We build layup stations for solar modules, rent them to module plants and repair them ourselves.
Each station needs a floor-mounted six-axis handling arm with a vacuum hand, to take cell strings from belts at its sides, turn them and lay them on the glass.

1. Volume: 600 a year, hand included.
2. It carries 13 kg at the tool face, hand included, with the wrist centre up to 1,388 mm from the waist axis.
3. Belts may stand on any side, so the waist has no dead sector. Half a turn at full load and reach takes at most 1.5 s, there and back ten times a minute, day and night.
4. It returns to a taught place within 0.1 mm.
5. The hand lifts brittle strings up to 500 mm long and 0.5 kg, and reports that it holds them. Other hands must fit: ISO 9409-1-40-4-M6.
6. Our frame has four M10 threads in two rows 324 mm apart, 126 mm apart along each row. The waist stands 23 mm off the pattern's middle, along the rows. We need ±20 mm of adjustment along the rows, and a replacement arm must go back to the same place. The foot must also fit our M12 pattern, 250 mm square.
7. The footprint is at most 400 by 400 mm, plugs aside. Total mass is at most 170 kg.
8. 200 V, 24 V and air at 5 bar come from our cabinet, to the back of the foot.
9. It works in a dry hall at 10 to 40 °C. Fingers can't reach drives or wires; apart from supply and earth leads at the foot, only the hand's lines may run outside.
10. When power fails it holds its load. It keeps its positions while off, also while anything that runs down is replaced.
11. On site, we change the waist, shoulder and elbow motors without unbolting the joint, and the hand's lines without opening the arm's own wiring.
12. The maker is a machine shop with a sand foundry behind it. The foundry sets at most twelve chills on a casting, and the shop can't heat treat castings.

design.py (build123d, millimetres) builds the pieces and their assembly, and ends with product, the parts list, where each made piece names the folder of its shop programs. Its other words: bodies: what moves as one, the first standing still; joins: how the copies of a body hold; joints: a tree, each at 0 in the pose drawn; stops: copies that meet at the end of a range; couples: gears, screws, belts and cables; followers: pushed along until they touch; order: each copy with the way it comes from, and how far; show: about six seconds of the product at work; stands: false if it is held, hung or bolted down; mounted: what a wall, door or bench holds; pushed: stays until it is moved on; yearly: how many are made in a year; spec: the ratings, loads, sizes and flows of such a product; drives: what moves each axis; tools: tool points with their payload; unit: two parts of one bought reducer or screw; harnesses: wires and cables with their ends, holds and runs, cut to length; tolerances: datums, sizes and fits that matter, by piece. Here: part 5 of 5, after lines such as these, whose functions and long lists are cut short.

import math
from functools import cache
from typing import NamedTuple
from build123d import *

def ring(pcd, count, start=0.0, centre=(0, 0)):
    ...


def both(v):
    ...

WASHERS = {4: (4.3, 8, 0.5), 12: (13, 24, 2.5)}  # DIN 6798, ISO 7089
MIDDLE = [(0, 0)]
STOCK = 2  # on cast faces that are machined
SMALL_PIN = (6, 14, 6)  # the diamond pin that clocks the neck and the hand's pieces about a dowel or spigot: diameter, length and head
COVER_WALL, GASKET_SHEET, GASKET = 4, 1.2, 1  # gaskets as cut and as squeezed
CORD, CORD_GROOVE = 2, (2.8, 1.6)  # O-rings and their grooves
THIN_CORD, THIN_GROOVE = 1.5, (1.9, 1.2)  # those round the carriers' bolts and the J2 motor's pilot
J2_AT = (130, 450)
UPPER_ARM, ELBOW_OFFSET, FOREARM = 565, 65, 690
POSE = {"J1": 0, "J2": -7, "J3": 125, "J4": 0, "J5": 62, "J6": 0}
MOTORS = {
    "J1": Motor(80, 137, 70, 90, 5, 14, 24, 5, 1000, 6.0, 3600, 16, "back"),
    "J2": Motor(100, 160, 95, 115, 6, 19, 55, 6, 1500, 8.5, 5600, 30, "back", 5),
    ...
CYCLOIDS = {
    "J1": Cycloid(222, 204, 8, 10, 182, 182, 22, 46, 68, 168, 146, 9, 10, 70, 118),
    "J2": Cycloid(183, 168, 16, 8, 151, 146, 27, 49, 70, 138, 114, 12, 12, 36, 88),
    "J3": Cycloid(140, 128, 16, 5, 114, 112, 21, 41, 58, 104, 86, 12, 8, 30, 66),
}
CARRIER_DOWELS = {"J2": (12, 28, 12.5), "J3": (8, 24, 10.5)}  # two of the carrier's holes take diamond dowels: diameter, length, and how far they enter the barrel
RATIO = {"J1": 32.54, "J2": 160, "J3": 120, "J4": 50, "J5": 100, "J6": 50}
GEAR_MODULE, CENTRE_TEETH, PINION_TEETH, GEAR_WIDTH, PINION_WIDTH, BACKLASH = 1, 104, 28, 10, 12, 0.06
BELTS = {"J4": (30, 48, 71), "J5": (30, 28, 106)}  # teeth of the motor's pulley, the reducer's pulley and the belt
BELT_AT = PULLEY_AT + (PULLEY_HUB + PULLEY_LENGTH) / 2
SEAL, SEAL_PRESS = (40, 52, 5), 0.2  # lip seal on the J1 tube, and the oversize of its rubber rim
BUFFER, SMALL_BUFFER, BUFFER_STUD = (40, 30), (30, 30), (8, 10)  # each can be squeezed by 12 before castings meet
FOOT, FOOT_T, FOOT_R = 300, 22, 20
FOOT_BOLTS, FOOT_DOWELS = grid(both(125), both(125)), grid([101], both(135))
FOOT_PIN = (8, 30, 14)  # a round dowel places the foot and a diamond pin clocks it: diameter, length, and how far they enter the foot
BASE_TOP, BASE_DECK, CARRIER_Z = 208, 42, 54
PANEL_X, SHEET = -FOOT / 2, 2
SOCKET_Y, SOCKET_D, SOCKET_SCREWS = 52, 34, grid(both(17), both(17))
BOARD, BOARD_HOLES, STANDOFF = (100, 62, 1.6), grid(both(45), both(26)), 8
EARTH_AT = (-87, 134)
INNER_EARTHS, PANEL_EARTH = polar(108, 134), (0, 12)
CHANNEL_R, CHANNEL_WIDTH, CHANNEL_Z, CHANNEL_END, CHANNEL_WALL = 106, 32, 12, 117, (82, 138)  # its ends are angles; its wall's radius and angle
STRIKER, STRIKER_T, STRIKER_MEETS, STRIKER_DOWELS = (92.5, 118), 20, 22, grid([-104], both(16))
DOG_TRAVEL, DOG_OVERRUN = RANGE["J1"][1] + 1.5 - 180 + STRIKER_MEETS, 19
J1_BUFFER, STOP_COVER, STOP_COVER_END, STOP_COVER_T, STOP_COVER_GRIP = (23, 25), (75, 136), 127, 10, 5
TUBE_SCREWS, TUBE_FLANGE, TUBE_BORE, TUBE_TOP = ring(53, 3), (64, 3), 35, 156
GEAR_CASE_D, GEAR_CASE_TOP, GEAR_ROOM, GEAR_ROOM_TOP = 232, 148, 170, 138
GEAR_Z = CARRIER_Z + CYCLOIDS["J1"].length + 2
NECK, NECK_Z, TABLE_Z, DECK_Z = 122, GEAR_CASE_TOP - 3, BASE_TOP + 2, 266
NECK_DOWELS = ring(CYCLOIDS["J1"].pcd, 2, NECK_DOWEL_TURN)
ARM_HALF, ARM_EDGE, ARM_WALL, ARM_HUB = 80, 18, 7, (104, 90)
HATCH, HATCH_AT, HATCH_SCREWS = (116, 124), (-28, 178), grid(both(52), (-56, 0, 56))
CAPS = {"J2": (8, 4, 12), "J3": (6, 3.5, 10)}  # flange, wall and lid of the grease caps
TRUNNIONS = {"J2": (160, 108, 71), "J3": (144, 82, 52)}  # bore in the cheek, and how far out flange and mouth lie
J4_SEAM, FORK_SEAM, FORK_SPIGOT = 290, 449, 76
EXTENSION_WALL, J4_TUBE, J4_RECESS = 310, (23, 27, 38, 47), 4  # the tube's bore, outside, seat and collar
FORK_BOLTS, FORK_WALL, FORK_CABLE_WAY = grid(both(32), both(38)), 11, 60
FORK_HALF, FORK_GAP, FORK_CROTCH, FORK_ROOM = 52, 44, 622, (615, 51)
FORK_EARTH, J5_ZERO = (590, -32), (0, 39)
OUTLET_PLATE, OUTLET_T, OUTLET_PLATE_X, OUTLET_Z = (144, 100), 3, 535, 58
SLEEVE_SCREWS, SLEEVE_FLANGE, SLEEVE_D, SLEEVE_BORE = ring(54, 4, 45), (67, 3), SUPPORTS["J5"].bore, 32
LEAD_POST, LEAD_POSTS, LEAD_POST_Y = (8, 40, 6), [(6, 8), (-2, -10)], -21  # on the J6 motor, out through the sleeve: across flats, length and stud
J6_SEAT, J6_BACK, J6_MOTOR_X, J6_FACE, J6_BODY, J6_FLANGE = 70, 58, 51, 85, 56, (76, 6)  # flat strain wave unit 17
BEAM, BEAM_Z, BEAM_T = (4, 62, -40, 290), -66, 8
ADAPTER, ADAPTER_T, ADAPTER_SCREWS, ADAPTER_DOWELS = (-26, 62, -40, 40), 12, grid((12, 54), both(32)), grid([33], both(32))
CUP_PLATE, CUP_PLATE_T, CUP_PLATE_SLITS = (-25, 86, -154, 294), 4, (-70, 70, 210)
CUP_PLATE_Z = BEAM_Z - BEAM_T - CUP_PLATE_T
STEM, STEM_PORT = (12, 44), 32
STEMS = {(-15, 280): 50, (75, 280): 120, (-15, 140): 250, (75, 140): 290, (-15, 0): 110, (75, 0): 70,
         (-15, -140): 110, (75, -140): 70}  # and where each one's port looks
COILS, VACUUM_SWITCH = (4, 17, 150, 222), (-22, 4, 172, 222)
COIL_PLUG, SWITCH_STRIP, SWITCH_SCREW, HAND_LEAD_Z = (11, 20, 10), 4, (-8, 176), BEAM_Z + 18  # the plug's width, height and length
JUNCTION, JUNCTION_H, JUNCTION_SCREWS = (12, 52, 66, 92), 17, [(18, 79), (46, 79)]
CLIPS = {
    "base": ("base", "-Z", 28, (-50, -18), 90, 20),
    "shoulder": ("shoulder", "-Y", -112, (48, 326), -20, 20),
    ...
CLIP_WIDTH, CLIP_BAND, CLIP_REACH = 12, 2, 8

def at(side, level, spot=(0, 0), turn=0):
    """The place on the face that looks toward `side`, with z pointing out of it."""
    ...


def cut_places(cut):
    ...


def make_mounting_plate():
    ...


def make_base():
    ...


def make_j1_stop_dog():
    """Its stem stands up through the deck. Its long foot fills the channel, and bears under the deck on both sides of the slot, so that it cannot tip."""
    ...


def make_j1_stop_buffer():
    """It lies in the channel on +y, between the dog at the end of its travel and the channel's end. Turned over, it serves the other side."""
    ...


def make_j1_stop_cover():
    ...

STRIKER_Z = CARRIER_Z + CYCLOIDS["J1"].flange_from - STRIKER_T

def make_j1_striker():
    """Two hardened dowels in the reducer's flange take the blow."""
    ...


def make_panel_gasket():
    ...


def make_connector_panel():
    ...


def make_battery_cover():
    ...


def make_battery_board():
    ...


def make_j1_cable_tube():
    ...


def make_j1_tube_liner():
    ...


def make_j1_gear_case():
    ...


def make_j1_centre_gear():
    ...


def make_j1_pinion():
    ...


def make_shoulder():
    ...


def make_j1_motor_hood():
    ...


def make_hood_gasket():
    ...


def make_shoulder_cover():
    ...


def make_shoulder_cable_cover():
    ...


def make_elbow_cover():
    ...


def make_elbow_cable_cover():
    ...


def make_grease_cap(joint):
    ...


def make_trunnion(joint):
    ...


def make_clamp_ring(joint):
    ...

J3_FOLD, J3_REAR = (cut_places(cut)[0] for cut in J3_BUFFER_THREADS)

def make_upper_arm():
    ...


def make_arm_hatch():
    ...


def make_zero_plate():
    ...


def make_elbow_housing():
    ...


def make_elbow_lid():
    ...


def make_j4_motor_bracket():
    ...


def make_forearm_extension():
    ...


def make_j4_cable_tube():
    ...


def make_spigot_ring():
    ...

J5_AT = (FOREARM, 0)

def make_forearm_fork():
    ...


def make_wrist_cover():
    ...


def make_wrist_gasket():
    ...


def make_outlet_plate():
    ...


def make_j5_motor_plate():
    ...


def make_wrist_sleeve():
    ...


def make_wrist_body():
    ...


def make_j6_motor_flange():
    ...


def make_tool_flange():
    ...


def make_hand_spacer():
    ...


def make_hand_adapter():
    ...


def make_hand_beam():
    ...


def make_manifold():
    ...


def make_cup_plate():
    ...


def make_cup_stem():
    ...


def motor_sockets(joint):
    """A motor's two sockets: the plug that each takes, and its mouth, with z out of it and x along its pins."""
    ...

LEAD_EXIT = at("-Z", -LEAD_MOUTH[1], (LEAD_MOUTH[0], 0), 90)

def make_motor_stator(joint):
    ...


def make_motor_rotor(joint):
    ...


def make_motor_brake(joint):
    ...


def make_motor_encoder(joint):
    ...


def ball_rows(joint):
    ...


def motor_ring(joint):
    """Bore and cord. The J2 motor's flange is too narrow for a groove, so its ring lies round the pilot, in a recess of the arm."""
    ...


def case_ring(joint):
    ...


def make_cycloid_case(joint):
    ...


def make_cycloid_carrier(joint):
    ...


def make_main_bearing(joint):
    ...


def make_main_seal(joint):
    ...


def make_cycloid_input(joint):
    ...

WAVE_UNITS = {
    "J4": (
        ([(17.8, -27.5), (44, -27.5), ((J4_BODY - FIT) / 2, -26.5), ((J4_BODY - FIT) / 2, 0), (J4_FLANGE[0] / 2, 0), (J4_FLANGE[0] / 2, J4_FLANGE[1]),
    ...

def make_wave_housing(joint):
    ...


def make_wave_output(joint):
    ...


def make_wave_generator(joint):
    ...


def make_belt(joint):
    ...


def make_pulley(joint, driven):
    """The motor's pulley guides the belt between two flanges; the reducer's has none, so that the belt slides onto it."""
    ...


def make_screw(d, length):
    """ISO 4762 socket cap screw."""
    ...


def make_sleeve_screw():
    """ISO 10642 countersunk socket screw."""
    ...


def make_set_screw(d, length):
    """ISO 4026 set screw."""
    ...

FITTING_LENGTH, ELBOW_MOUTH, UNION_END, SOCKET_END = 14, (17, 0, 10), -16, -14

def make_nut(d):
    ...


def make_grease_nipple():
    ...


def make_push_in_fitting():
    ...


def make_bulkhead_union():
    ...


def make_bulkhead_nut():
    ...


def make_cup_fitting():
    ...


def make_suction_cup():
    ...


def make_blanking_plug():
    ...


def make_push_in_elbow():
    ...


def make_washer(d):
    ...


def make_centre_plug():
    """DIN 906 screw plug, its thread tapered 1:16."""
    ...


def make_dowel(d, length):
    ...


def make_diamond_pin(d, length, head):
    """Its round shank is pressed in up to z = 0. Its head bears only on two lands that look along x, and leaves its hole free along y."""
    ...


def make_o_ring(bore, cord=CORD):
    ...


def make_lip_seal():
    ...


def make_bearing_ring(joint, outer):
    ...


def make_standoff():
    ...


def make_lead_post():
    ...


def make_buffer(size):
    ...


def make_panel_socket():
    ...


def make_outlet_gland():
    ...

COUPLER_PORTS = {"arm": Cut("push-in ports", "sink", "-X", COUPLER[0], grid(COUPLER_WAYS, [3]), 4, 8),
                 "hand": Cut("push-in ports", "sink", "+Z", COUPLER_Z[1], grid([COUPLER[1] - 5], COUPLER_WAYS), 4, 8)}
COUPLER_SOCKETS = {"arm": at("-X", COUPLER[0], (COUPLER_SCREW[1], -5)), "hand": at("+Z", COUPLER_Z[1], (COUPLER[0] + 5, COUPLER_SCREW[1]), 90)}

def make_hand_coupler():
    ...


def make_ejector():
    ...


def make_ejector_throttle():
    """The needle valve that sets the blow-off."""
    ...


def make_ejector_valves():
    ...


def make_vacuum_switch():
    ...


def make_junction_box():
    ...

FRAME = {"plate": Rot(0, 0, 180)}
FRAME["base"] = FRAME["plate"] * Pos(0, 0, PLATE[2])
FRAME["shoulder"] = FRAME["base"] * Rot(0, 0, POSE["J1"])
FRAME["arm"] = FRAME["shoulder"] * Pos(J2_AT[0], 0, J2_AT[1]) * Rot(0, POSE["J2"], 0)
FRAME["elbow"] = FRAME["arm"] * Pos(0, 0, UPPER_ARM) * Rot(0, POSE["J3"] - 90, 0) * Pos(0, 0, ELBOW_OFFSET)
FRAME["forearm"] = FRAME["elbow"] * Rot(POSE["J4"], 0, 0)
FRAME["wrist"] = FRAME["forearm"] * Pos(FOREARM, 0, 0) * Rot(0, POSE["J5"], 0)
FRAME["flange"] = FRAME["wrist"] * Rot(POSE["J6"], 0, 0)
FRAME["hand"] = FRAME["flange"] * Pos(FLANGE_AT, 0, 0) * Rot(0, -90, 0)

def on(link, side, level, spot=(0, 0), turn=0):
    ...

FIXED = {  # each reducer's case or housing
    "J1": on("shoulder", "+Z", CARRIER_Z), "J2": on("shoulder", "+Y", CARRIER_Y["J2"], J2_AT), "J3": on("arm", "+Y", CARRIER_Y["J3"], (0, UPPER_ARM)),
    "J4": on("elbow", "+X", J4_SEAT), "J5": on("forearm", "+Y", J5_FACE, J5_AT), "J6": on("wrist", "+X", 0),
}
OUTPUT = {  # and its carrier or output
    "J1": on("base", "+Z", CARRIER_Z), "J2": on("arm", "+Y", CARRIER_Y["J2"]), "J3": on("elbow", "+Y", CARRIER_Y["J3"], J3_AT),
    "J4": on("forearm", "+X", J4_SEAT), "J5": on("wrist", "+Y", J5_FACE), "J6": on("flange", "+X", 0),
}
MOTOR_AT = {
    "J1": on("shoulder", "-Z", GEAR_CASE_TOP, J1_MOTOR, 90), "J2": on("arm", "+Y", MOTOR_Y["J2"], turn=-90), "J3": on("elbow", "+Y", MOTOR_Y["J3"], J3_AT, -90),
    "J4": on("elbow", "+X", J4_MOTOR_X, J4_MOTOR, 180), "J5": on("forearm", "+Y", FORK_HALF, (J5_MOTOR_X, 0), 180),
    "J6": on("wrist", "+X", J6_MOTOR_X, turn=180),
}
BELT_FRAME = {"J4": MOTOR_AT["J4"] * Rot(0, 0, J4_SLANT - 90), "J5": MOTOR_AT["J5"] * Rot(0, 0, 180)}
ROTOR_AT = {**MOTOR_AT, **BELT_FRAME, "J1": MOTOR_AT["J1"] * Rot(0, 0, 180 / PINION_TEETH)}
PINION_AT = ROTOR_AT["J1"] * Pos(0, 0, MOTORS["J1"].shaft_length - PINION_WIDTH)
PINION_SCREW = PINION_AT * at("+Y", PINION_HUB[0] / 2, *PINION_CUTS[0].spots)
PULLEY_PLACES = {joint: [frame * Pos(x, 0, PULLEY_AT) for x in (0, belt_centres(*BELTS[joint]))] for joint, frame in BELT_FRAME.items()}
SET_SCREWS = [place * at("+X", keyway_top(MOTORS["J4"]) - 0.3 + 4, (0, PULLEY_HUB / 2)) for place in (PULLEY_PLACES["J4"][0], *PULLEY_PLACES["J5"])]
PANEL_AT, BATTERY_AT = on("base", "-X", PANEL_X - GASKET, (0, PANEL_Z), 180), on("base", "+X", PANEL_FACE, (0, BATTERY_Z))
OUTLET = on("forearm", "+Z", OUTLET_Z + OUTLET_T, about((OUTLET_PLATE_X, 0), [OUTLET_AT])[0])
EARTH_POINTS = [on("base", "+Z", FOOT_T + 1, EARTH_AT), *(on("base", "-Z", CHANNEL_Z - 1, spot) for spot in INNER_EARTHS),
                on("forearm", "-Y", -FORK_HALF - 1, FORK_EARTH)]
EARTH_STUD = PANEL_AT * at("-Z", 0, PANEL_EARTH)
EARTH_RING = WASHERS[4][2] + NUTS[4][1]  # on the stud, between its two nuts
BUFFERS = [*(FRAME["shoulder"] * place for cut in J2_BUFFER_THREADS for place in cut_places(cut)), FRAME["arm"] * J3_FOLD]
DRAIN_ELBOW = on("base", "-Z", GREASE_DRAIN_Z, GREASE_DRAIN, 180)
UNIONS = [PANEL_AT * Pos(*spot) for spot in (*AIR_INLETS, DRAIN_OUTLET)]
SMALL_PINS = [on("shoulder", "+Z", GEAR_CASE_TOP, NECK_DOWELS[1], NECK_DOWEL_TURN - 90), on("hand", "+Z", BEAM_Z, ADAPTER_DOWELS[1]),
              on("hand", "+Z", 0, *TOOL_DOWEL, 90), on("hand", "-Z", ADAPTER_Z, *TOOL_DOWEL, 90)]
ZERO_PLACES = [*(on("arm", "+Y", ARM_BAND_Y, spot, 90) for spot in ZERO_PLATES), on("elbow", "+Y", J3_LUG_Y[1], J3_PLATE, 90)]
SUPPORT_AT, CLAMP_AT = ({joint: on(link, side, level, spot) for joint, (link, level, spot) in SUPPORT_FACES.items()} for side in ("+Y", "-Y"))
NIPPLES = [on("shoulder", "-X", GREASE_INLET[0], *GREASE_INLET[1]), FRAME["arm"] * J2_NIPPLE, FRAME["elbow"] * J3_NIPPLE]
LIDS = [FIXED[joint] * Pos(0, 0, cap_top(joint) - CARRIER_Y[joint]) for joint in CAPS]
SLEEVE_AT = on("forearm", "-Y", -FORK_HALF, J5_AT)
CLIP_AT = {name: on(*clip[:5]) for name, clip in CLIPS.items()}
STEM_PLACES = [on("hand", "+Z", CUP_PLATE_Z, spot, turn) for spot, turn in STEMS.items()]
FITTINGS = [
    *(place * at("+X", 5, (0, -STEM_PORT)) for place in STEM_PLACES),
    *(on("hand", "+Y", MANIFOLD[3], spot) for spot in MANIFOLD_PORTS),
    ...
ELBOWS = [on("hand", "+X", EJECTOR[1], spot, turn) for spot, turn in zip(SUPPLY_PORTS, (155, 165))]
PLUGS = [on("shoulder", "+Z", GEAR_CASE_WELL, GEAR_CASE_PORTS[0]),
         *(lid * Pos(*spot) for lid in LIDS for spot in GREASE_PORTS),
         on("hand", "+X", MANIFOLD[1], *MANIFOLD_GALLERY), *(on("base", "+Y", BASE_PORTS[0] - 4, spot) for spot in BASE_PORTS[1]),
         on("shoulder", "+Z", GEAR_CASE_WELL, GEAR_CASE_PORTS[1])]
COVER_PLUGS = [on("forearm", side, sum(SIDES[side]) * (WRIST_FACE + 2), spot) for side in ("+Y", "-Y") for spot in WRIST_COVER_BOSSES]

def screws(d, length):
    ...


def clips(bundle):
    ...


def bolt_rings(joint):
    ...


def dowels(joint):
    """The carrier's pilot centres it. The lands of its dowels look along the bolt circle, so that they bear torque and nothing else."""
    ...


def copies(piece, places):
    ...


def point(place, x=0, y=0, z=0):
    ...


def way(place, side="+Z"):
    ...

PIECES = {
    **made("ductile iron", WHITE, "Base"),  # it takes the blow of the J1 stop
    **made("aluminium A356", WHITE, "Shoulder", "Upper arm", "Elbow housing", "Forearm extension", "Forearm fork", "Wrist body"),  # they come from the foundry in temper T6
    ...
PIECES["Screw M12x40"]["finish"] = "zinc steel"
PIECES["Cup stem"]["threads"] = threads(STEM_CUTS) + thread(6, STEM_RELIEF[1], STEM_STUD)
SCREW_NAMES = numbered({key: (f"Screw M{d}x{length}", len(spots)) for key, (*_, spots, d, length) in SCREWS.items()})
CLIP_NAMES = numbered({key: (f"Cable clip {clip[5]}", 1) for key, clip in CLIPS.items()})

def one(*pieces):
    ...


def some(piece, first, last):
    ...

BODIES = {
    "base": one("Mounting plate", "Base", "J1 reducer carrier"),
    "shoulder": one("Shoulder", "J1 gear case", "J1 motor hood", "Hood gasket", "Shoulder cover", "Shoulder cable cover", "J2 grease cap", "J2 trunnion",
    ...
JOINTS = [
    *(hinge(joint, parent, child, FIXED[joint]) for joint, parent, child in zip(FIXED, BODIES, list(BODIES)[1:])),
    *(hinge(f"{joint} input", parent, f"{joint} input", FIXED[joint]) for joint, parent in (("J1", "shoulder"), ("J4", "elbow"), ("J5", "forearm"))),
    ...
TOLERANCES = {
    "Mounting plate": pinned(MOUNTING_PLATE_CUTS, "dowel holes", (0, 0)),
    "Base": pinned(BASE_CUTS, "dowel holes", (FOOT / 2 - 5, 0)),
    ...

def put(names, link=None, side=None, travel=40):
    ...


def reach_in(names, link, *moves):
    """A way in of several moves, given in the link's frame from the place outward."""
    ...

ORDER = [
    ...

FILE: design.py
    *(reach_in([name], "base", (0, 0, 45), (x, y, 0)) for names in (some("Washer", 1, 4), SCREW_NAMES["foot"]) for name, (x, y) in zip(names, FOOT_BOLTS)),
    put(one("Earth lock washer"), "base", "+Z", 15), put(one("Earth screw"), "base", "+Z", 15),
]


# The controller stands in a cabinet of its own. Its rails come in at the two sockets of the base:
#   motors: 200 V three-phase from one servo amplifier an axis, U V W and earth; 6, 8.5, 4.5, 1.4, 1.4 and 0.9 A, three times that for seconds
#   brakes: 24 V, 0.4 A each, from the controller's brake outputs; they close by spring
#   encoders: 5 V, 0.1 A each, and a serial pair, in a screened cable each; 3.6 V from the battery board while the controller is off
#   hand: 24 V, 0.2 A, two valve outputs and the vacuum switch's input; air at 5 bar in two hoses
# The stop buttons act in the controller: its contactors cut the amplifiers and the brake supply, so that all six brakes close.
# Base, panel and forearm fork have earth leads of their own, and each motor has one more. Power and encoder have separate plugs at every motor.
# The arm's harness is soldered to the panel's sockets on the bench, and threaded up from the base, motor ends first, before its clips are closed.
# Where it crosses a joint its wires lie loose side by side, greased and unbound, so that each one twists by itself.

MOTOR_WIRE = {"J1": 18, "J2": 16, "J3": 20, "J4": 24, "J5": 24, "J6": 24}  # AWG
POWER_PINS = {"U": 1, "V": 5, "W": 2, "PE": 6, "BRAKE+": 4, "BRAKE-": 8}  # two empty cavities part the phases from the brake
POWER_CORES = {"U": "red", "V": "white", "W": "black", "PE": "green-yellow", "BRAKE+": "orange", "BRAKE-": "blue"}
ENCODER_CORES = {"5V": "red", "0V": "black", "DATA+": "blue", "DATA-": "white", "SCREEN": "grey"}
HAND_CORES = {"HAND_24V": "brown", "HAND_0V": "blue", "VACUUM_OK": "black", "VALVE_1": "white", "VALVE_2": "grey"}
CONTACTS = MIDDLE + ring(8, 6) + ring(16, 12) + ring(24, 18)
AIR_LINES = {1: "blue", 2: "yellow"}
LEAD_PAIR_X = 590


def through(link, *points):
    return [point(FRAME[link], *spot) for spot in points]


def tied(*via):
    return {"via": list(via), "cover": "ties"}


def end(copy, by, place, **more):
    return {"on": copy, "by": by, "at": point(place), "out": way(place), "row": way(place, "+X"), **more}


def socket_end(copy, y):
    back = PANEL_AT * at("-Z", SOCKET_END, (y, 0))
    return end(copy, "solder", back, pins={str(k + 1): point(back, *spot) for k, spot in enumerate(CONTACTS)}, after=copy)


def ring_end(copy, place):
    """A ring terminal on the face at `place`, with its wire along x."""
    return {"on": copy, "by": "ring M4", "at": point(place), "out": way(place, "+X"), "row": way(place)}


def deck_earth(copy, x, y):
    return ring_end(copy, on("base", "-Z", CHANNEL_Z, (x, y), math.degrees(math.atan2(y, -x))))


def motor_ends(joint):
    return {f"{joint} {use}": end(f"{joint} motor stator-1", plug, MOTOR_AT[joint] * mouth, keyed="each branch reaches only its own motor")
            for use, (plug, mouth) in motor_sockets(joint).items()}


def lead_pair(side, other):
    """One half of the two plug pairs of the J6 motor's leads, under the wire cover."""
    return {f"J6 {use}": end("Forearm fork-1", plug, place, mates=f"{other}.J6 {use}")
            for use, plug, z in (("power", "Micro-Fit 2x4", 8), ("encoder", "DF11 2x4", -8)) for place in [on("forearm", side, LEAD_PAIR_X, (-FORK_HALF - 7, z), 90)]}


def coupler_ends(side):
    ports = cut_places(COUPLER_PORTS[side])
    return {"coupler": end("Hand coupler-1", "Micro-Fit 2x3", FRAME["forearm"] * COUPLER_SOCKETS[side], keyed="each reaches only its own side"),
            **{f"coupler {k}": end("Hand coupler-1", "fitting", FRAME["forearm"] * port) for k, port in zip(AIR_LINES, ports)}}


def elbow_end(copy, place):
    return end(copy, "fitting", place * at("+X", ELBOW_MOUTH[0], ELBOW_MOUTH[1:]))


def union_end(k):
    return end(f"Bulkhead union-{k}", "fitting", UNIONS[k - 1] * at("-Z", UNION_END), after="@panel")

def box_end(y):
    return end("Junction box-1", "spring", on("hand", "+Z", BEAM_Z + JUNCTION_H, (sum(JUNCTION[:2]) / 2, y)), pitch=2.5)


def clip_hold(name):
    r = CLIPS[name][5] / 2
    return {"by": CLIP_NAMES[name][0], "at": point(CLIP_AT[name], -r - CLIP_REACH, 0, r + CLIP_BAND + STOCK), "along": way(CLIP_AT[name], "+Y")}


def power_wires(joint, start, pins, finish):
    for pin, (core, colour) in zip(pins, POWER_CORES.items()):
        size, amps = (26, 0.4) if "BRAKE" in core else (min(MOTOR_WIRE[joint], 18), 0) if core == "PE" else (MOTOR_WIRE[joint], MOTORS[joint].amps)
        yield [f"{joint}_{core}", f"{start}.{pin}", f"{finish}.{POWER_PINS[core]}", f"AWG{size} PTFE {colour}", amps]


def battery_wires(joint, start, pin, finish):
    return [[f"{joint}_BAT", f"{start}.{pin}", f"{finish}.7", "AWG28 PTFE violet", 0.001], ["GND", f"{start}.{pin + 1}", f"{finish}.8", "AWG28 PTFE grey", 0.001]]


def axis_wires(k, joint):
    return [*power_wires(joint, "power", range(len(POWER_CORES) * k + 1, len(CONTACTS)), f"{joint} power"),
            *battery_wires(joint, "battery", 2 * k + 1, f"{joint} encoder")]


def encoder_cable(joint, start, first, finish):
    cores = [[f"{joint}_{core}", str(first + pin), str(pin), colour, 0.1] for pin, (core, colour) in enumerate(ENCODER_CORES.items(), 1)]
    return {"kind": "4x0.08 screened twisted pair robot cable", "d": 3.8, "from": start, "to": finish, "cores": cores}


def hand_cores(nets, first=0):
    """A net has the same number at the coupler and in each row of the junction box."""
    return [[net, str(first + pin), str(list(HAND_CORES).index(net) + 1), HAND_CORES[net], 0.1] for pin, net in enumerate(nets, 1)]


def vacuum_hose(start, stem, length, *points):
    ends = {name: end(f"Air fitting-{k}", "fitting", FITTINGS[k - 1] * Pos(0, 0, FITTING_LENGTH)) for name, k in (("source", start), ("cup", stem))}
    return {"name": f"Vacuum hose {stem}", "ends": ends, "runs": [["source", length, *through("hand", *points), "cup"]],
            "cables": [{"kind": "PU hose 4x2.5 blue", "d": 4, "from": "source", "to": "cup"}]}


def hand_lead(name, copy, x, y, terminal, kind, nets, length, *points):
    ends = {"unit": end(copy, "lead", on("hand", "+Y", y, (x, HAND_LEAD_Z))), "box": box_end(terminal)}
    return {"name": name, "ends": ends, "runs": [{"via": ["unit", length, *through("hand", *points), "box"], "dressed": True}],
            "cables": [{"kind": kind, "d": 3.5, "from": "unit", "to": "box", "cores": hand_cores(nets)}]}


ARM_HARNESS = {
    "name": "Arm",
    "after": "Panel gasket-1",
    "ends": {
        "power": socket_end("Power socket-1", SOCKET_Y),
        "signal": socket_end("Signal socket-1", -SOCKET_Y),
        "earth": deck_earth("Earth screw-2", *INNER_EARTHS[0]),
        "fork earth": ring_end("Earth screw-4", on("forearm", "-Y", -FORK_HALF, FORK_EARTH, 130)),
        "battery": {"board": "Battery board-1", "ref": "J1"},
        **{name: plug for joint in MOTORS for name, plug in motor_ends(joint).items()},
        **lead_pair("-X", "J6 leads"),
        **{f"inlet {k}": union_end(k) for k in AIR_LINES},
        **coupler_ends("arm"),
    },
    "holds": {**{name: clip_hold(name) for name in CLIPS if name not in ("post", "leads", "hand")},
              "J1": {"at": point(FRAME["shoulder"], -30, -66, 238), "along": way(FRAME["shoulder"] * Rot(0, 0, -30), "-X")}},
    "runs": [
        tied("power", 130, *through("base", (-120, -48, 45), (-100, -28, 16)), "base"),
        tied("signal", 130, *through("base", (-120, 48, 45), (-100, 28, 16)), "base"),
        {"via": ["battery", 235, *through("base", (-126, 56, 128), (-128, 70, 90), (-118, 68, 40), (-90, 30, 10)), "base"], "cover": "sleeve"},
        ["earth", 100, *through("base", (-62, -52, 8), (-78, -22, 8)), "base"],
        *([f"inlet {k}", 95, "base"] for k in AIR_LINES),
        ["base", 580, *through("base", (-12, 0, 22), (0, 0, 60), (0, 0, 150)),
         *through("shoulder", (8, 18, 190), (45, 40, 212), (80, 10, 218), (70, -45, 222), (35, -98, 240), (22, -122, 285)), "shoulder"],
        tied("shoulder", 250, *through("shoulder", (32, -134, 370), (2, -140, 358), (4, -120, 290), (4, -104, 246)), "J1"),
        ["J1", 65, "J1 power"],
        ["J1", 52, "J1 encoder"],
        ["shoulder", 370, *through("shoulder", (55, -138, 385), (100, -145, 440), (122, -112, 492)), *through("arm", (-8, -72, 64), (-18, -54, 112)), "arm"],
        *(tied("arm", length, *through("arm", (-26, -52, 196), (-50, -52, 202), (-66, -52, 170), (-48, -44, 105), (x, -22, 66)), f"J2 {use}")
          for use, length, x in (("power", 275, 2), ("encoder", 270, -14))),
        tied("arm", 285, *through("arm", (-28, -50, 280), (-40, -62, 345), (-38, -92, 390)), "cheek"),
        ["cheek", 440, *through("arm", (-5, -112, 490), (24, -122, 550)),
         *through("elbow", (-34, -98, -66), (-58, -50, -62), (-66, -16, -22), (-36, -22, 24)), "elbow"],
        *(tied("elbow", length, *through("elbow", (46, -26, 18), (36, -36, -8), (x, -30, -18)), f"J3 {use}")
          for use, length, x in (("power", 115, 16), ("encoder", 132, -4))),
        *(tied("elbow", length, *through("elbow", (60, -30, 20), (105, -26, z)), f"J4 {use}") for use, length, z in (("power", 185, -42), ("encoder", 175, -26))),
        ["elbow", 670, *through("elbow", (55, 10, 30), (90, 42, 20), (130, 20, 4), (180, 0, 0), (320, 0, 0)), *through("forearm", (380, 0, -35)), "forearm"],
        ["forearm", 62, "J5 power"],
        ["forearm", 66, "J5 encoder"],
        ["forearm", 28, "coupler"],
        *(["forearm", 37, f"coupler {k}"] for k in AIR_LINES),
        ["forearm", 96, *through("forearm", (502, -28, -2), (516, -54, -5)), "fork"],
        ["fork", 38, "fork earth"],
        ["fork", 35, "J6 power"],
        ["fork", 32, "J6 encoder"],
    ],
    "wires": [["PE", f"power.{len(CONTACTS)}", "earth.1", "AWG16 PTFE green-yellow"], ["PE", "earth.1", "fork earth.1", "AWG16 PTFE green-yellow"],
              *(wire for k, joint in enumerate(MOTORS) for wire in axis_wires(k, joint))],
    "cables": [
        *(encoder_cable(joint, "signal", len(ENCODER_CORES) * k, f"{joint} encoder") for k, joint in enumerate(MOTORS)),
        {"kind": "5x0.14 robot cable", "d": 4.2, "from": "signal", "to": "coupler", "cores": hand_cores(HAND_CORES, len(MOTORS) * len(ENCODER_CORES))},
        *({"kind": f"PU hose 6x4 {colour}", "d": 6, "from": f"inlet {k}", "to": f"coupler {k}"} for k, colour in AIR_LINES.items()),
    ],
}
# The leads lie still from the motor's gland, up one of its posts, to the clip on the other. From there they take up the swing of J5 in a spiral under the wire cover.
# To keep them supple, only the encoder's data pair is screened; its supply runs in single wires.
J6_ENCODER = encoder_cable("J6", "motor", 0, "J6 encoder")
J6_LEADS = {
    "name": "J6 leads",
    "after": "Panel gasket-1",
    "ends": {"motor": end("J6 motor stator-1", "lead", MOTOR_AT["J6"] * LEAD_EXIT, pitch=0.3), **lead_pair("+X", "Arm")},
    "holds": {"tie": {"tie": "Lead post-2", "at": point(FRAME["wrist"], -8, -45, -6.5), "along": way(FRAME["wrist"], "-Y")},
              **{name: clip_hold(name) for name in ("post", "leads")}},
    "runs": [["motor", 35, "tie", 76, *through("wrist", (-13, -62, -4), (-18, -70, 8), (-8, -70, 23)), "post"],
             ["post", 320, *through("forearm", *[(x, -70 + 1.5 * k, z) for k in range(7) for x, z in ring(min(66 + 12 * k, 78), 1, -90 - 60 * k, J5_AT)]), "leads"],
             ["leads", 55, "J6 power"], ["leads", 48, "J6 encoder"]],
    "wires": [*power_wires("J6", "motor", range(11, 17), "J6 power"), *battery_wires("J6", "motor", 7, "J6 encoder"),
              *([net, f"motor.{start}", f"J6 encoder.{finish}", f"AWG28 PTFE {colour}", amps] for net, start, finish, colour, amps in J6_ENCODER["cores"][:2])],
    "cables": [{**J6_ENCODER, "kind": "2xAWG30 PTFE screened twisted pair robot cable", "d": 2.6, "cores": J6_ENCODER["cores"][2:]}],
}
# The loop wears fastest, and is changed by itself: it plugs in under the outlet plate. Its slack for J5 and J6 hangs beside the wrist
HAND_LOOP = {
    "name": "Hand loop",
    "after": "@hand",
    "ends": {**coupler_ends("hand"), "box": box_end(72), **{f"ejector {k}": elbow_end(f"Air elbow-{k}", place) for k, place in zip(AIR_LINES, ELBOWS)}},
    "holds": {"gland": {"by": "Outlet gland-1", "at": point(OUTLET, z=4), "along": way(OUTLET)}, "hand": clip_hold("hand")},
    "runs": [
        ["coupler", 43, "gland"],
        *([f"coupler {k}", 49, "gland"] for k in AIR_LINES),
        {"via": ["gland", 700, *through("forearm", (524, -14, 115), (548, -14, 143), (615, -14, 152), (655, -14, 100), (744, -14, 48)),
                 *through("hand", (88, -24, 70), (78, -70, 24), (70, -84, -20), (70, -44, -50), (72, 0, -52)), "hand"], "cover": "white spiral"},
        ["hand", 100, *through("hand", (80, 95, -46), (90, 125, -41)), "ejector 1"],
        ["hand", 150, *through("hand", (74, 95, -40), (86, 140, -28)), "ejector 2"],
        ["hand", 115, *through("hand", (66, 88, -38), (48, 86, -18)), "box"],
    ],
    "cables": [{"kind": "5x0.14 robot cable", "d": 4.2, "from": "coupler", "to": "box", "cores": hand_cores(HAND_CORES)},
               *({"kind": f"PU hose 6x4 {colour}", "d": 6, "from": f"coupler {k}", "to": f"ejector {k}"} for k, colour in AIR_LINES.items())],
}
HARNESSES = [
    ARM_HARNESS,
    J6_LEADS,
    HAND_LOOP,
    vacuum_hose(9, 1, 105, (25, 325, -68), (14, 322, -104)),
    vacuum_hose(10, 2, 105, (42, 328, -68), (54, 324, -104)),
    vacuum_hose(11, 3, 150, (10, 112, -52), (-34, 96, -70), (-32, 102, -106)),
    vacuum_hose(12, 4, 115, (82, 112, -60), (98, 98, -82), (90, 104, -108)),
    vacuum_hose(13, 5, 175, (12, 104, -44), (-22, 78, -62), (-34, 50, -96)),
    vacuum_hose(14, 6, 155, (72, 110, -60), (94, 84, -72), (96, 50, -98)),
    vacuum_hose(15, 7, 305, (20, 100, -40), (-12, 64, -52), (-36, 10, -66), (-36, -70, -94)),
    vacuum_hose(16, 8, 290, (62, 106, -60), (88, 76, -64), (98, 10, -72), (96, -76, -96)),
    vacuum_hose(17, 18, 20),
    hand_lead("Switch lead", "Vacuum switch-1", sum(VACUUM_SWITCH[:2]) / 2, VACUUM_SWITCH[3], 86, "3x0.14 grey cable", ("HAND_24V", "HAND_0V", "VACUUM_OK"), 358,
              (15, 273, -36), (78, 276, -24), (106, 206, -20), (92, 140, -16), (48, 100, -22)),
    hand_lead("Valve lead", "Ejector valves-1", sum(COILS[:2]) / 2, COILS[3] + COIL_PLUG[2], 79, "3x0.14 black cable", ("HAND_0V", "VALVE_1", "VALVE_2"), 512,
              (46, 270, -44), (52, 335, -44), (58, 370, -46), (84, 370, -44), (95, 330, -38), (106, 242, -16), (98, 134, -8), (46, 92, -10)),
    {
        "name": "Grease drain",
        "after": "Panel gasket-1",
        "ends": {"reducer": elbow_end("Drain elbow-1", DRAIN_ELBOW), "outlet": union_end(3)},
        "runs": [["reducer", 86, "outlet"]],
        "cables": [{"kind": "PU hose 6x4 black", "d": 6, "from": "reducer", "to": "outlet"}],
    },
    {
        "name": "Panel bond",
        "after": "Panel gasket-1",
        "ends": {"deck": deck_earth("Earth screw-3", *INNER_EARTHS[1]), "panel": ring_end("Earth stud-1", EARTH_STUD * Pos(0, 0, EARTH_RING) * Rot(0, 0, 180))},
        "runs": [["deck", 170, *through("base", (-66, 56, 14), (-100, 42, 16), (-126, 36, 34), (-138, 30, 56), (-142, 24, 72)), "panel"]],
        "wires": [["PE", "deck.1", "panel.1", "AWG16 PTFE green-yellow"]],
    },
    {
        "name": "Earth lead",
        "ends": {"foot": ring_end("Earth screw-1", on("base", "+Z", FOOT_T, EARTH_AT, 90)),
                 "frame": {"by": "open", "at": point(FRAME["base"], -150, 185, -10), "out": way(FRAME["base"], "+X")}},
        "runs": [["foot", 100, *through("base", (-100, 178, 12)), "frame"]],
        "wires": [["PE", "foot.1", "frame.1", "4 mm2 green-yellow"]],
    },
]


if __name__ == "__main__":
    assembly = Compound(children=[
        FRAME["plate"] * make_mounting_plate(),  # Mounting plate-1
        FRAME["base"] * make_base(),  # Base-1
        FRAME["shoulder"] * make_j1_gear_case(),  # J1 gear case-1
        FRAME["shoulder"] * make_shoulder(),  # Shoulder-1
        FRAME["shoulder"] * make_j1_motor_hood(),  # J1 motor hood-1
        FRAME["shoulder"] * make_shoulder_cover(),  # Shoulder cover-1
        FRAME["shoulder"] * make_shoulder_cable_cover(),  # Shoulder cable cover-1
        FRAME["arm"] * make_upper_arm(),  # Upper arm-1
        FRAME["arm"] * make_elbow_cover(),  # Elbow cover-1
        FRAME["arm"] * make_elbow_cable_cover(),  # Elbow cable cover-1
        FRAME["elbow"] * make_elbow_housing(),  # Elbow housing-1
        FRAME["elbow"] * make_elbow_lid(),  # Elbow lid-1
        FRAME["elbow"] * make_j4_motor_bracket(),  # J4 motor bracket-1
        FRAME["forearm"] * make_forearm_extension(),  # Forearm extension-1
        FRAME["forearm"] * make_forearm_fork(),  # Forearm fork-1
        FRAME["wrist"] * make_wrist_body(),  # Wrist body-1
        FRAME["forearm"] * make_hand_coupler(),  # Hand coupler-1
        FRAME["hand"] * make_hand_spacer(),  # Hand spacer-1
        FRAME["hand"] * make_hand_adapter(),  # Hand adapter-1
        FRAME["hand"] * make_hand_beam(),  # Hand beam-1
        FRAME["hand"] * make_manifold(),  # Manifold-1
        FRAME["hand"] * make_ejector(),  # Ejector-1
        FRAME["hand"] * make_ejector_valves(),  # Ejector valves-1
        FRAME["hand"] * make_ejector_throttle(),  # Ejector throttle-1
        FRAME["hand"] * make_vacuum_switch(),  # Vacuum switch-1
        FRAME["hand"] * make_junction_box(),  # Junction box-1
        *copies(make_wrist_cover(), [FRAME["forearm"] * Rot(turn, 0, 0) for turn in (0, 180)]),  # Wrist cover
        *copies(make_wrist_gasket(), [on("forearm", "+Y", FORK_HALF), on("forearm", "-Y", -FORK_HALF)]),  # Wrist gasket
        on("shoulder", "+Z", DECK_Z) * make_hood_gasket(),  # Hood gasket-1
        PANEL_AT * make_connector_panel(),  # Connector panel-1
        PANEL_AT * Pos(SOCKET_Y, 0) * make_panel_socket(),  # Power socket-1
        PANEL_AT * Pos(-SOCKET_Y, 0) * make_panel_socket(),  # Signal socket-1
        *copies(make_bulkhead_union(), UNIONS),  # Bulkhead union
        *copies(make_bulkhead_nut(), UNIONS),  # Bulkhead nut
        UNIONS[-1] * Pos(0, 0, FITTING_LENGTH) * make_blanking_plug(),  # Blanking plug-1
        DRAIN_ELBOW * make_push_in_elbow(),  # Drain elbow-1
        BATTERY_AT * make_battery_cover(),  # Battery cover-1
        *copies(make_standoff(), [BATTERY_AT * Pos(*spot) for spot in BOARD_HOLES]),  # Standoff
        BATTERY_AT * Pos(0, 0, STANDOFF) * make_battery_board(),  # Battery board-1
        on("base", "-Z", FOOT_PIN[2], FOOT_DOWELS[1]) * make_dowel(*FOOT_PIN[:2]),  # Foot dowel-1
        on("base", "+Z", 0, FOOT_DOWELS[0]) * make_diamond_pin(*FOOT_PIN),  # Foot diamond pin-1
        *copies(make_washer(4), [*EARTH_POINTS, EARTH_STUD]),  # Earth lock washer
        *copies(make_screw(4, 10), [place * Pos(0, 0, WASHERS[4][2]) for place in EARTH_POINTS]),  # Earth screw
        PANEL_AT * Pos(*PANEL_EARTH, SHEET) * make_screw(4, 12),  # Earth stud-1
        *copies(make_nut(4), [EARTH_STUD * Pos(0, 0, z) for z in (WASHERS[4][2], EARTH_RING + 1)]),  # Earth nut
        on("base", "+Z", CHANNEL_Z) * make_j1_stop_dog(),  # J1 stop dog-1
        *copies(make_j1_stop_buffer(), [on("base", "+Z", CHANNEL_Z), on("base", "-Z", CHANNEL_Z + J1_BUFFER[1])]),  # J1 stop buffer
        on("base", "+Z", CHANNEL_Z - STOP_COVER_T) * make_j1_stop_cover(),  # J1 stop cover-1
        on("shoulder", "+Z", STRIKER_Z) * make_j1_striker(),  # J1 striker-1
        *copies(make_dowel(8, 40), [on("shoulder", "+Z", STRIKER_Z + 1, spot) for spot in STRIKER_DOWELS]),  # Striker dowel
        on("base", "+X", PANEL_X - GASKET) * make_panel_gasket(),  # Panel gasket-1
        *copies(make_washer(12), [on("base", "+Z", FOOT_T, spot) for spot in FOOT_BOLTS]),  # Washer
        on("base", "+Z", BASE_DECK) * make_j1_cable_tube(),  # J1 cable tube-1
        *copies(make_j1_tube_liner(), [on("base", "+Z", BASE_DECK - TUBE_FLANGE[1]), on("base", "-Z", TUBE_TOP)]),  # J1 tube liner
        on("base", "+Z", BASE_DECK + CORD_GROOVE[1] / 2) * make_o_ring(SEAL[0]),  # Tube O-ring-1
        on("shoulder", "+Z", GEAR_Z) * make_j1_centre_gear(),  # J1 centre gear-1
        PINION_AT * make_j1_pinion(),  # J1 pinion-1
        PINION_SCREW * make_set_screw(4, 5),  # Pinion screw-1
        on("shoulder", "+Z", GEAR_CASE_TOP - 7.5, NECK_DOWELS[0]) * make_dowel(6, 16),  # Neck dowel-1
        *copies(make_diamond_pin(*SMALL_PIN), SMALL_PINS),  # Small diamond pin
        on("shoulder", "-Z", GEAR_CASE_TOP) * make_lip_seal(),  # Lip seal-1
        *copies(make_grease_nipple(), NIPPLES),  # Grease nipple
        *copies(make_centre_plug(), LIDS),  # Centre plug
        *copies(make_set_screw(6, 6), PLUGS),  # Port plug
        *copies(make_set_screw(8, 8), [on("forearm", "+X", FORK_CROTCH, spot) for spot in FORK_BOLTS]),  # Driver plug
        *copies(make_buffer(BUFFER), BUFFERS),  # Stop buffer
        FRAME["arm"] * J3_REAR * make_buffer(SMALL_BUFFER),  # Small stop buffer-1
        *bolt_rings("J2"),  # J2 bolt O-ring
        *bolt_rings("J3"),  # J3 bolt O-ring
        *dowels("J2"),  # J2 carrier dowel
        *dowels("J3"),  # J3 carrier dowel
        on("shoulder", "-Y", -TRUNNIONS["J2"][1], J2_AT) * make_trunnion("J2"),  # J2 trunnion-1
        SUPPORT_AT["J2"] * make_bearing_ring("J2", outer=True),  # J2 bearing outer ring-1
        SUPPORT_AT["J2"] * make_bearing_ring("J2", outer=False),  # J2 bearing inner ring-1
        CLAMP_AT["J2"] * make_clamp_ring("J2"),  # J2 clamp ring-1
        on("arm", "-Y", -TRUNNIONS["J3"][1], (0, UPPER_ARM)) * make_trunnion("J3"),  # J3 trunnion-1
        SUPPORT_AT["J3"] * make_bearing_ring("J3", outer=True),  # J3 bearing outer ring-1
        SUPPORT_AT["J3"] * make_bearing_ring("J3", outer=False),  # J3 bearing inner ring-1
        CLAMP_AT["J3"] * make_clamp_ring("J3"),  # J3 clamp ring-1
        on("arm", "-Y", -ARM_HALF, HATCH_AT) * make_arm_hatch(),  # Arm hatch-1
        *copies(make_zero_plate(), ZERO_PLACES),  # Zero plate
        on("forearm", "+X", EXTENSION_WALL) * make_j4_cable_tube(),  # J4 cable tube-1
        on("forearm", "+X", FORK_SEAM) * make_spigot_ring(),  # Spigot ring-1
        on("forearm", "+Z", OUTLET_Z, (OUTLET_PLATE_X, 0)) * make_outlet_plate(),  # Outlet plate-1
        OUTLET * make_outlet_gland(),  # Outlet gland-1
        BELT_FRAME["J5"] * make_j5_motor_plate(),  # J5 motor plate-1
        SLEEVE_AT * make_wrist_sleeve(),  # Wrist sleeve-1
        SUPPORT_AT["J5"] * make_bearing_ring("J5", outer=True),  # Wrist bearing outer ring-1
        SUPPORT_AT["J5"] * make_bearing_ring("J5", outer=False),  # Wrist bearing inner ring-1
        CLAMP_AT["J5"] * make_clamp_ring("J5"),  # J5 clamp ring-1
        on("wrist", "+X", J6_MOTOR_X) * make_j6_motor_flange(),  # J6 motor flange-1
        on("flange", "+X", J6_FACE, turn=90) * make_tool_flange(),  # Tool flange-1
        on("hand", "+Z", BEAM_Z - BEAM_T, ADAPTER_DOWELS[0]) * make_dowel(6, 14),  # Tool dowel-1
        on("hand", "+Z", CUP_PLATE_Z) * make_cup_plate(),  # Cup plate-1
        *copies(make_cup_stem(), STEM_PLACES),  # Cup stem
        *copies(make_nut(6), [place * Pos(0, 0, CUP_PLATE_T) for place in STEM_PLACES]),  # Stem nut
        *copies(make_cup_fitting(), [place * Pos(0, 0, -STEM[1]) for place in STEM_PLACES]),  # Cup fitting
        *copies(make_suction_cup(), [place * Pos(0, 0, -STEM[1]) for place in STEM_PLACES]),  # Suction cup
        *copies(make_push_in_fitting(), FITTINGS),  # Air fitting
        *copies(make_push_in_elbow(), ELBOWS),  # Air elbow
        *copies(make_set_screw(4, 4), SET_SCREWS),  # Set screw
        *copies(make_set_screw(4, 5), COVER_PLUGS),  # Cover plug
        MOTOR_AT["J1"] * make_motor_stator("J1"),  # J1 motor stator-1
        MOTOR_AT["J1"] * make_motor_brake("J1"),  # J1 motor brake-1
        MOTOR_AT["J1"] * make_motor_encoder("J1"),  # J1 motor encoder-1
        ROTOR_AT["J1"] * make_motor_rotor("J1"),  # J1 motor rotor-1
        FIXED["J1"] * make_cycloid_case("J1"),  # J1 reducer case-1
        FIXED["J1"] * make_main_seal("J1"),  # J1 main seal-1
        *copies(make_main_bearing("J1"), [FIXED["J1"] * Pos(0, 0, z) for z in ball_rows("J1")]),  # J1 main bearing
        OUTPUT["J1"] * make_cycloid_carrier("J1"),  # J1 reducer carrier-1
        FIXED["J1"] * make_cycloid_input("J1"),  # J1 reducer input-1
        OUTPUT["J1"] * Pos(0, 0, CORD_GROOVE[1] / 2) * make_o_ring(CYCLOIDS["J1"].face_ring),  # J1 carrier O-ring-1
        FIXED["J1"] * Pos(0, 0, CYCLOIDS["J1"].flange_to - CORD_GROOVE[1] / 2) * make_o_ring(case_ring("J1")),  # J1 case O-ring-1
        MOTOR_AT["J1"] * Pos(0, 0, -CORD_GROOVE[1] / 2) * make_o_ring(*motor_ring("J1")),  # J1 motor O-ring-1
        MOTOR_AT["J2"] * make_motor_stator("J2"),  # J2 motor stator-1
        MOTOR_AT["J2"] * make_motor_brake("J2"),  # J2 motor brake-1
        MOTOR_AT["J2"] * make_motor_encoder("J2"),  # J2 motor encoder-1
        ROTOR_AT["J2"] * make_motor_rotor("J2"),  # J2 motor rotor-1
        FIXED["J2"] * make_cycloid_case("J2"),  # J2 reducer case-1
        FIXED["J2"] * make_main_seal("J2"),  # J2 main seal-1
        *copies(make_main_bearing("J2"), [FIXED["J2"] * Pos(0, 0, z) for z in ball_rows("J2")]),  # J2 main bearing
        OUTPUT["J2"] * make_cycloid_carrier("J2"),  # J2 reducer carrier-1
        OUTPUT["J2"] * Rot(0, 0, -90) * make_cycloid_input("J2"),  # J2 reducer input-1
        OUTPUT["J2"] * Pos(0, 0, CORD_GROOVE[1] / 2) * make_o_ring(CYCLOIDS["J2"].face_ring),  # J2 carrier O-ring-1
        FIXED["J2"] * Pos(0, 0, CYCLOIDS["J2"].flange_to - CORD_GROOVE[1] / 2) * make_o_ring(case_ring("J2")),  # J2 case O-ring-1
        MOTOR_AT["J2"] * Pos(0, 0, THIN_GROOVE[1] / 2) * make_o_ring(*motor_ring("J2")),  # J2 motor O-ring-1
        FIXED["J2"] * Pos(0, 0, CYCLOIDS["J2"].flange_to) * make_grease_cap("J2"),  # J2 grease cap-1
        MOTOR_AT["J3"] * make_motor_stator("J3"),  # J3 motor stator-1
        MOTOR_AT["J3"] * make_motor_brake("J3"),  # J3 motor brake-1
        MOTOR_AT["J3"] * make_motor_encoder("J3"),  # J3 motor encoder-1
        ROTOR_AT["J3"] * make_motor_rotor("J3"),  # J3 motor rotor-1
        FIXED["J3"] * make_cycloid_case("J3"),  # J3 reducer case-1
        FIXED["J3"] * make_main_seal("J3"),  # J3 main seal-1
        *copies(make_main_bearing("J3"), [FIXED["J3"] * Pos(0, 0, z) for z in ball_rows("J3")]),  # J3 main bearing
        OUTPUT["J3"] * make_cycloid_carrier("J3"),  # J3 reducer carrier-1
        OUTPUT["J3"] * Rot(0, 0, -90) * make_cycloid_input("J3"),  # J3 reducer input-1
        OUTPUT["J3"] * Pos(0, 0, CORD_GROOVE[1] / 2) * make_o_ring(CYCLOIDS["J3"].face_ring),  # J3 carrier O-ring-1
        FIXED["J3"] * Pos(0, 0, CYCLOIDS["J3"].flange_to - CORD_GROOVE[1] / 2) * make_o_ring(case_ring("J3")),  # J3 case O-ring-1
        MOTOR_AT["J3"] * Pos(0, 0, -CORD_GROOVE[1] / 2) * make_o_ring(*motor_ring("J3")),  # J3 motor O-ring-1
        FIXED["J3"] * Pos(0, 0, CYCLOIDS["J3"].flange_to) * make_grease_cap("J3"),  # J3 grease cap-1
        MOTOR_AT["J4"] * make_motor_stator("J4"),  # J4 motor stator-1
        MOTOR_AT["J4"] * make_motor_brake("J4"),  # J4 motor brake-1
        MOTOR_AT["J4"] * make_motor_encoder("J4"),  # J4 motor encoder-1
        ROTOR_AT["J4"] * make_motor_rotor("J4"),  # J4 motor rotor-1
        FIXED["J4"] * make_wave_housing("J4"),  # J4 reducer housing-1
        OUTPUT["J4"] * make_wave_output("J4"),  # J4 reducer output-1
        FIXED["J4"] * make_wave_generator("J4"),  # J4 wave generator-1
        BELT_FRAME["J4"] * Pos(0, 0, BELT_AT) * make_belt("J4"),  # J4 belt-1
        PULLEY_PLACES["J4"][0] * make_pulley("J4", driven=False),  # J4 motor pulley-1
        PULLEY_PLACES["J4"][1] * make_pulley("J4", driven=True),  # J4 reducer pulley-1
        MOTOR_AT["J5"] * make_motor_stator("J5"),  # J5 motor stator-1
        MOTOR_AT["J5"] * make_motor_brake("J5"),  # J5 motor brake-1

        MOTOR_AT["J5"] * make_motor_encoder("J5"),  # J5 motor encoder-1
        ROTOR_AT["J5"] * make_motor_rotor("J5"),  # J5 motor rotor-1
        FIXED["J5"] * make_wave_housing("J5"),  # J5 reducer housing-1
        OUTPUT["J5"] * make_wave_output("J5"),  # J5 reducer output-1
        FIXED["J5"] * make_wave_generator("J5"),  # J5 wave generator-1
        BELT_FRAME["J5"] * Pos(0, 0, BELT_AT) * make_belt("J5"),  # J5 belt-1
        PULLEY_PLACES["J5"][0] * make_pulley("J5", driven=False),  # J5 motor pulley-1
        PULLEY_PLACES["J5"][1] * make_pulley("J5", driven=True),  # J5 reducer pulley-1
        MOTOR_AT["J6"] * make_motor_stator("J6"),  # J6 motor stator-1
        MOTOR_AT["J6"] * make_motor_brake("J6"),  # J6 motor brake-1
        MOTOR_AT["J6"] * make_motor_encoder("J6"),  # J6 motor encoder-1
        ROTOR_AT["J6"] * make_motor_rotor("J6"),  # J6 motor rotor-1
        FIXED["J6"] * make_wave_housing("J6"),  # J6 reducer housing-1
        OUTPUT["J6"] * make_wave_output("J6"),  # J6 reducer output-1
        FIXED["J6"] * Rot(0, 0, 180) * make_wave_generator("J6"),  # J6 wave generator-1
        *copies(make_lead_post(), [on("wrist", "-Y", LEAD_POST_Y, spot) for spot in LEAD_POSTS]),  # Lead post
        *copies(make_sleeve_screw(), [SLEEVE_AT * Pos(*spot, SLEEVE_FLANGE[1]) for spot in SLEEVE_SCREWS]),  # Sleeve screw
        *clips(5),  # Cable clip 5
        *clips(6),  # Cable clip 6
        *clips(12),  # Cable clip 12
        *clips(14),  # Cable clip 14
        *clips(16),  # Cable clip 16
        *clips(18),  # Cable clip 18
        *clips(20),  # Cable clip 20
        *screws(3, 6),  # Screw M3x6
        *screws(3, 8),  # Screw M3x8
        *screws(3, 10),  # Screw M3x10
        *screws(3, 12),  # Screw M3x12
        *screws(3, 20),  # Screw M3x20
        *screws(4, 8),  # Screw M4x8
        *screws(4, 10),  # Screw M4x10
        *screws(4, 12),  # Screw M4x12
        *screws(4, 16),  # Screw M4x16
        *screws(4, 20),  # Screw M4x20
        *screws(4, 25),  # Screw M4x25
        *screws(4, 35),  # Screw M4x35
        *screws(4, 45),  # Screw M4x45
        *screws(4, 50),  # Screw M4x50
        *screws(5, 10),  # Screw M5x10
        *screws(5, 12),  # Screw M5x12
        *screws(5, 16),  # Screw M5x16
        *screws(5, 20),  # Screw M5x20
        *screws(5, 40),  # Screw M5x40
        *screws(6, 16),  # Screw M6x16
        *screws(6, 20),  # Screw M6x20
        *screws(6, 25),  # Screw M6x25
        *screws(6, 35),  # Screw M6x35
        *screws(6, 70),  # Screw M6x70
        *screws(8, 50),  # Screw M8x50
        *screws(8, 60),  # Screw M8x60
        *screws(10, 30),  # Screw M10x30
        *screws(10, 50),  # Screw M10x50
        *screws(10, 90),  # Screw M10x90
        *screws(12, 40),  # Screw M12x40
        *screws(12, 70),  # Screw M12x70
    ])

product = {
    "name": "Six-axis arm, 13 kg, 1388 mm reach, with a vacuum hand for solar string layup",
    "yearly": 600,
    "pieces": PIECES,
    "bodies": BODIES,
    "joins": [
        ["J4 cable tube-1", "Forearm extension-1", "press"],
        ["Lip seal-1", "J1 gear case-1", "press"], ["Wrist bearing outer ring-1", "Wrist body-1", "press"],
        *([liner, "J1 cable tube-1", "press"] for liner in some("J1 tube liner", 1, 2)),
        *([dowel, f"{joint} reducer carrier-1", "press"] for joint in CARRIER_DOWELS for dowel in some(f"{joint} carrier dowel", 1, 2)),
        ["J2 bearing outer ring-1", "Upper arm-1", "press"], ["J3 bearing outer ring-1", "Elbow housing-1", "press"], ["Blanking plug-1", "Bulkhead union-3", "press"],
        *([dowel, seat, "press"] for dowel, seat in zip(one("Tool dowel") + some("Small diamond pin", 2, 4), one("Hand beam", "Hand beam", "Hand spacer", "Hand spacer"))),
        *([dowel, "J1 striker-1", "press"] for dowel in some("Striker dowel", 1, 2)),
        *([buffer, "J1 stop cover-1", "glue"] for buffer in some("J1 stop buffer", 1, 2)),
        *([dowel, "J1 gear case-1", "press"] for dowel in one("Neck dowel", "Small diamond pin")),  # only tapped in, m6 in H7, and shut in by the shoulder
        *([dowel, "Mounting plate-1", "press"] for dowel in one("Foot dowel", "Foot diamond pin")),
        *([standoff, "Battery cover-1", "press"] for standoff in some("Standoff", 1, 4)),
    ],
    "joints": JOINTS,
    "couples": [
        {"follows": "J1 input", "drive": "J1", "ratio": RATIO["J1"], "between": ["J1 reducer input-1", "J1 reducer carrier-1"], "unit": True},
        {"follows": "J1 rotor", "drive": "J1 input", "ratio": CENTRE_TEETH / PINION_TEETH, "between": ["J1 pinion-1", "J1 centre gear-1"]},
        *({"follows": f"{joint} rotor", "drive": joint, "ratio": RATIO[joint], "between": one(f"{joint} reducer input", f"{joint} reducer carrier"),
           "unit": True} for joint in CAPS),
        *({"follows": f"{joint} {'input' if joint in BELTS else 'rotor'}", "drive": joint, "ratio": -RATIO[joint],
           "between": one(f"{joint} wave generator", f"{joint} reducer output"), "unit": True} for joint in WAVE_UNITS),
        *({"follows": f"{joint} rotor", "drive": f"{joint} input", "between": one(f"{joint} motor pulley", f"{joint} reducer pulley"),
           "belt": f"{joint} belt-1"} for joint in BELTS),
    ],
    "followers": [{"joint": "J1 dog", "between": one("J1 stop dog", "J1 striker"), "pushed": True}],
    "stops": [{"joint": "J1 dog", "at": travel, "between": ["J1 stop dog-1", f"J1 stop buffer-{k}"]} for k, travel in zip((2, 1), both(DOG_TRAVEL))],
    # The axes' ranges are the controller's: the buffers of J1, J2 and J3 are met 1 to 3 degrees beyond them.
    # Rated: the motor's torque through the gearing at 80 % (strain wave 70 %), or the reducer's own rating if that is less. Peak: likewise.
    "drives": [
        {"joint": joint, "by": one(f"{joint} motor stator", f"{joint} motor rotor"), "rated": rated, "peak": peak, "speed": speed, "brake": True}
        for joint, rated, peak, speed in (("J1", 305, 900, 234), ("J2", 600, 1500, 164), ("J3", 228, 610, 219), ("J4", 35, 98, 375), ("J5", 28, 57, 375),
                                          ("J6", 11, 23, 720))
    ],
    "tools": [{"on": "Tool flange-1", "at": point(FRAME["hand"]), "payload_kg": 13}],
    "harnesses": HARNESSES,
    "tolerances": TOLERANCES,
    "order": ORDER,
    "show": [
        {"move": {"J1": -110, "J2": 10, "J3": -22, "J5": 12, "J6": -110}, "seconds": 1.2},
        {"move": {"J2": 32, "J3": -7, "J5": -25}, "seconds": 0.7},
        {"move": {"J2": 8, "J3": -28, "J4": 35, "J5": 20}, "seconds": 0.7},
        {"move": {"J1": 85, "J2": 34, "J3": -48, "J4": 0, "J5": 14, "J6": 85}, "seconds": 1.8},
        {"move": {"J2": 52, "J3": -36, "J5": -16}, "seconds": 0.8},
        {"move": {joint: 0 for joint in POSE}, "seconds": 1.2},
    ],
    "stands": False,
    "mounted": ["Mounting plate-1"],
    "spec": {
        "grams": 130000 + 18200 + 2400,
        "volts": 200,
        "loads": [{"on": "Tool flange-1", "newtons": 128, "way": [0, 0, -1], "at": point(FRAME["hand"])}],
        "flows": [
            {"of": "air", "bar": 1, "in": point(STEM_PLACES[0], z=-STEM[1] - 5), "out": point(FITTINGS[0], z=10), "bore": 1.5},
            {"of": "air", "bar": 1, "in": point(FITTINGS[len(STEMS)], z=10), "out": point(FITTINGS[-1], z=10), "bore": 1.5},
        ],
    },
}
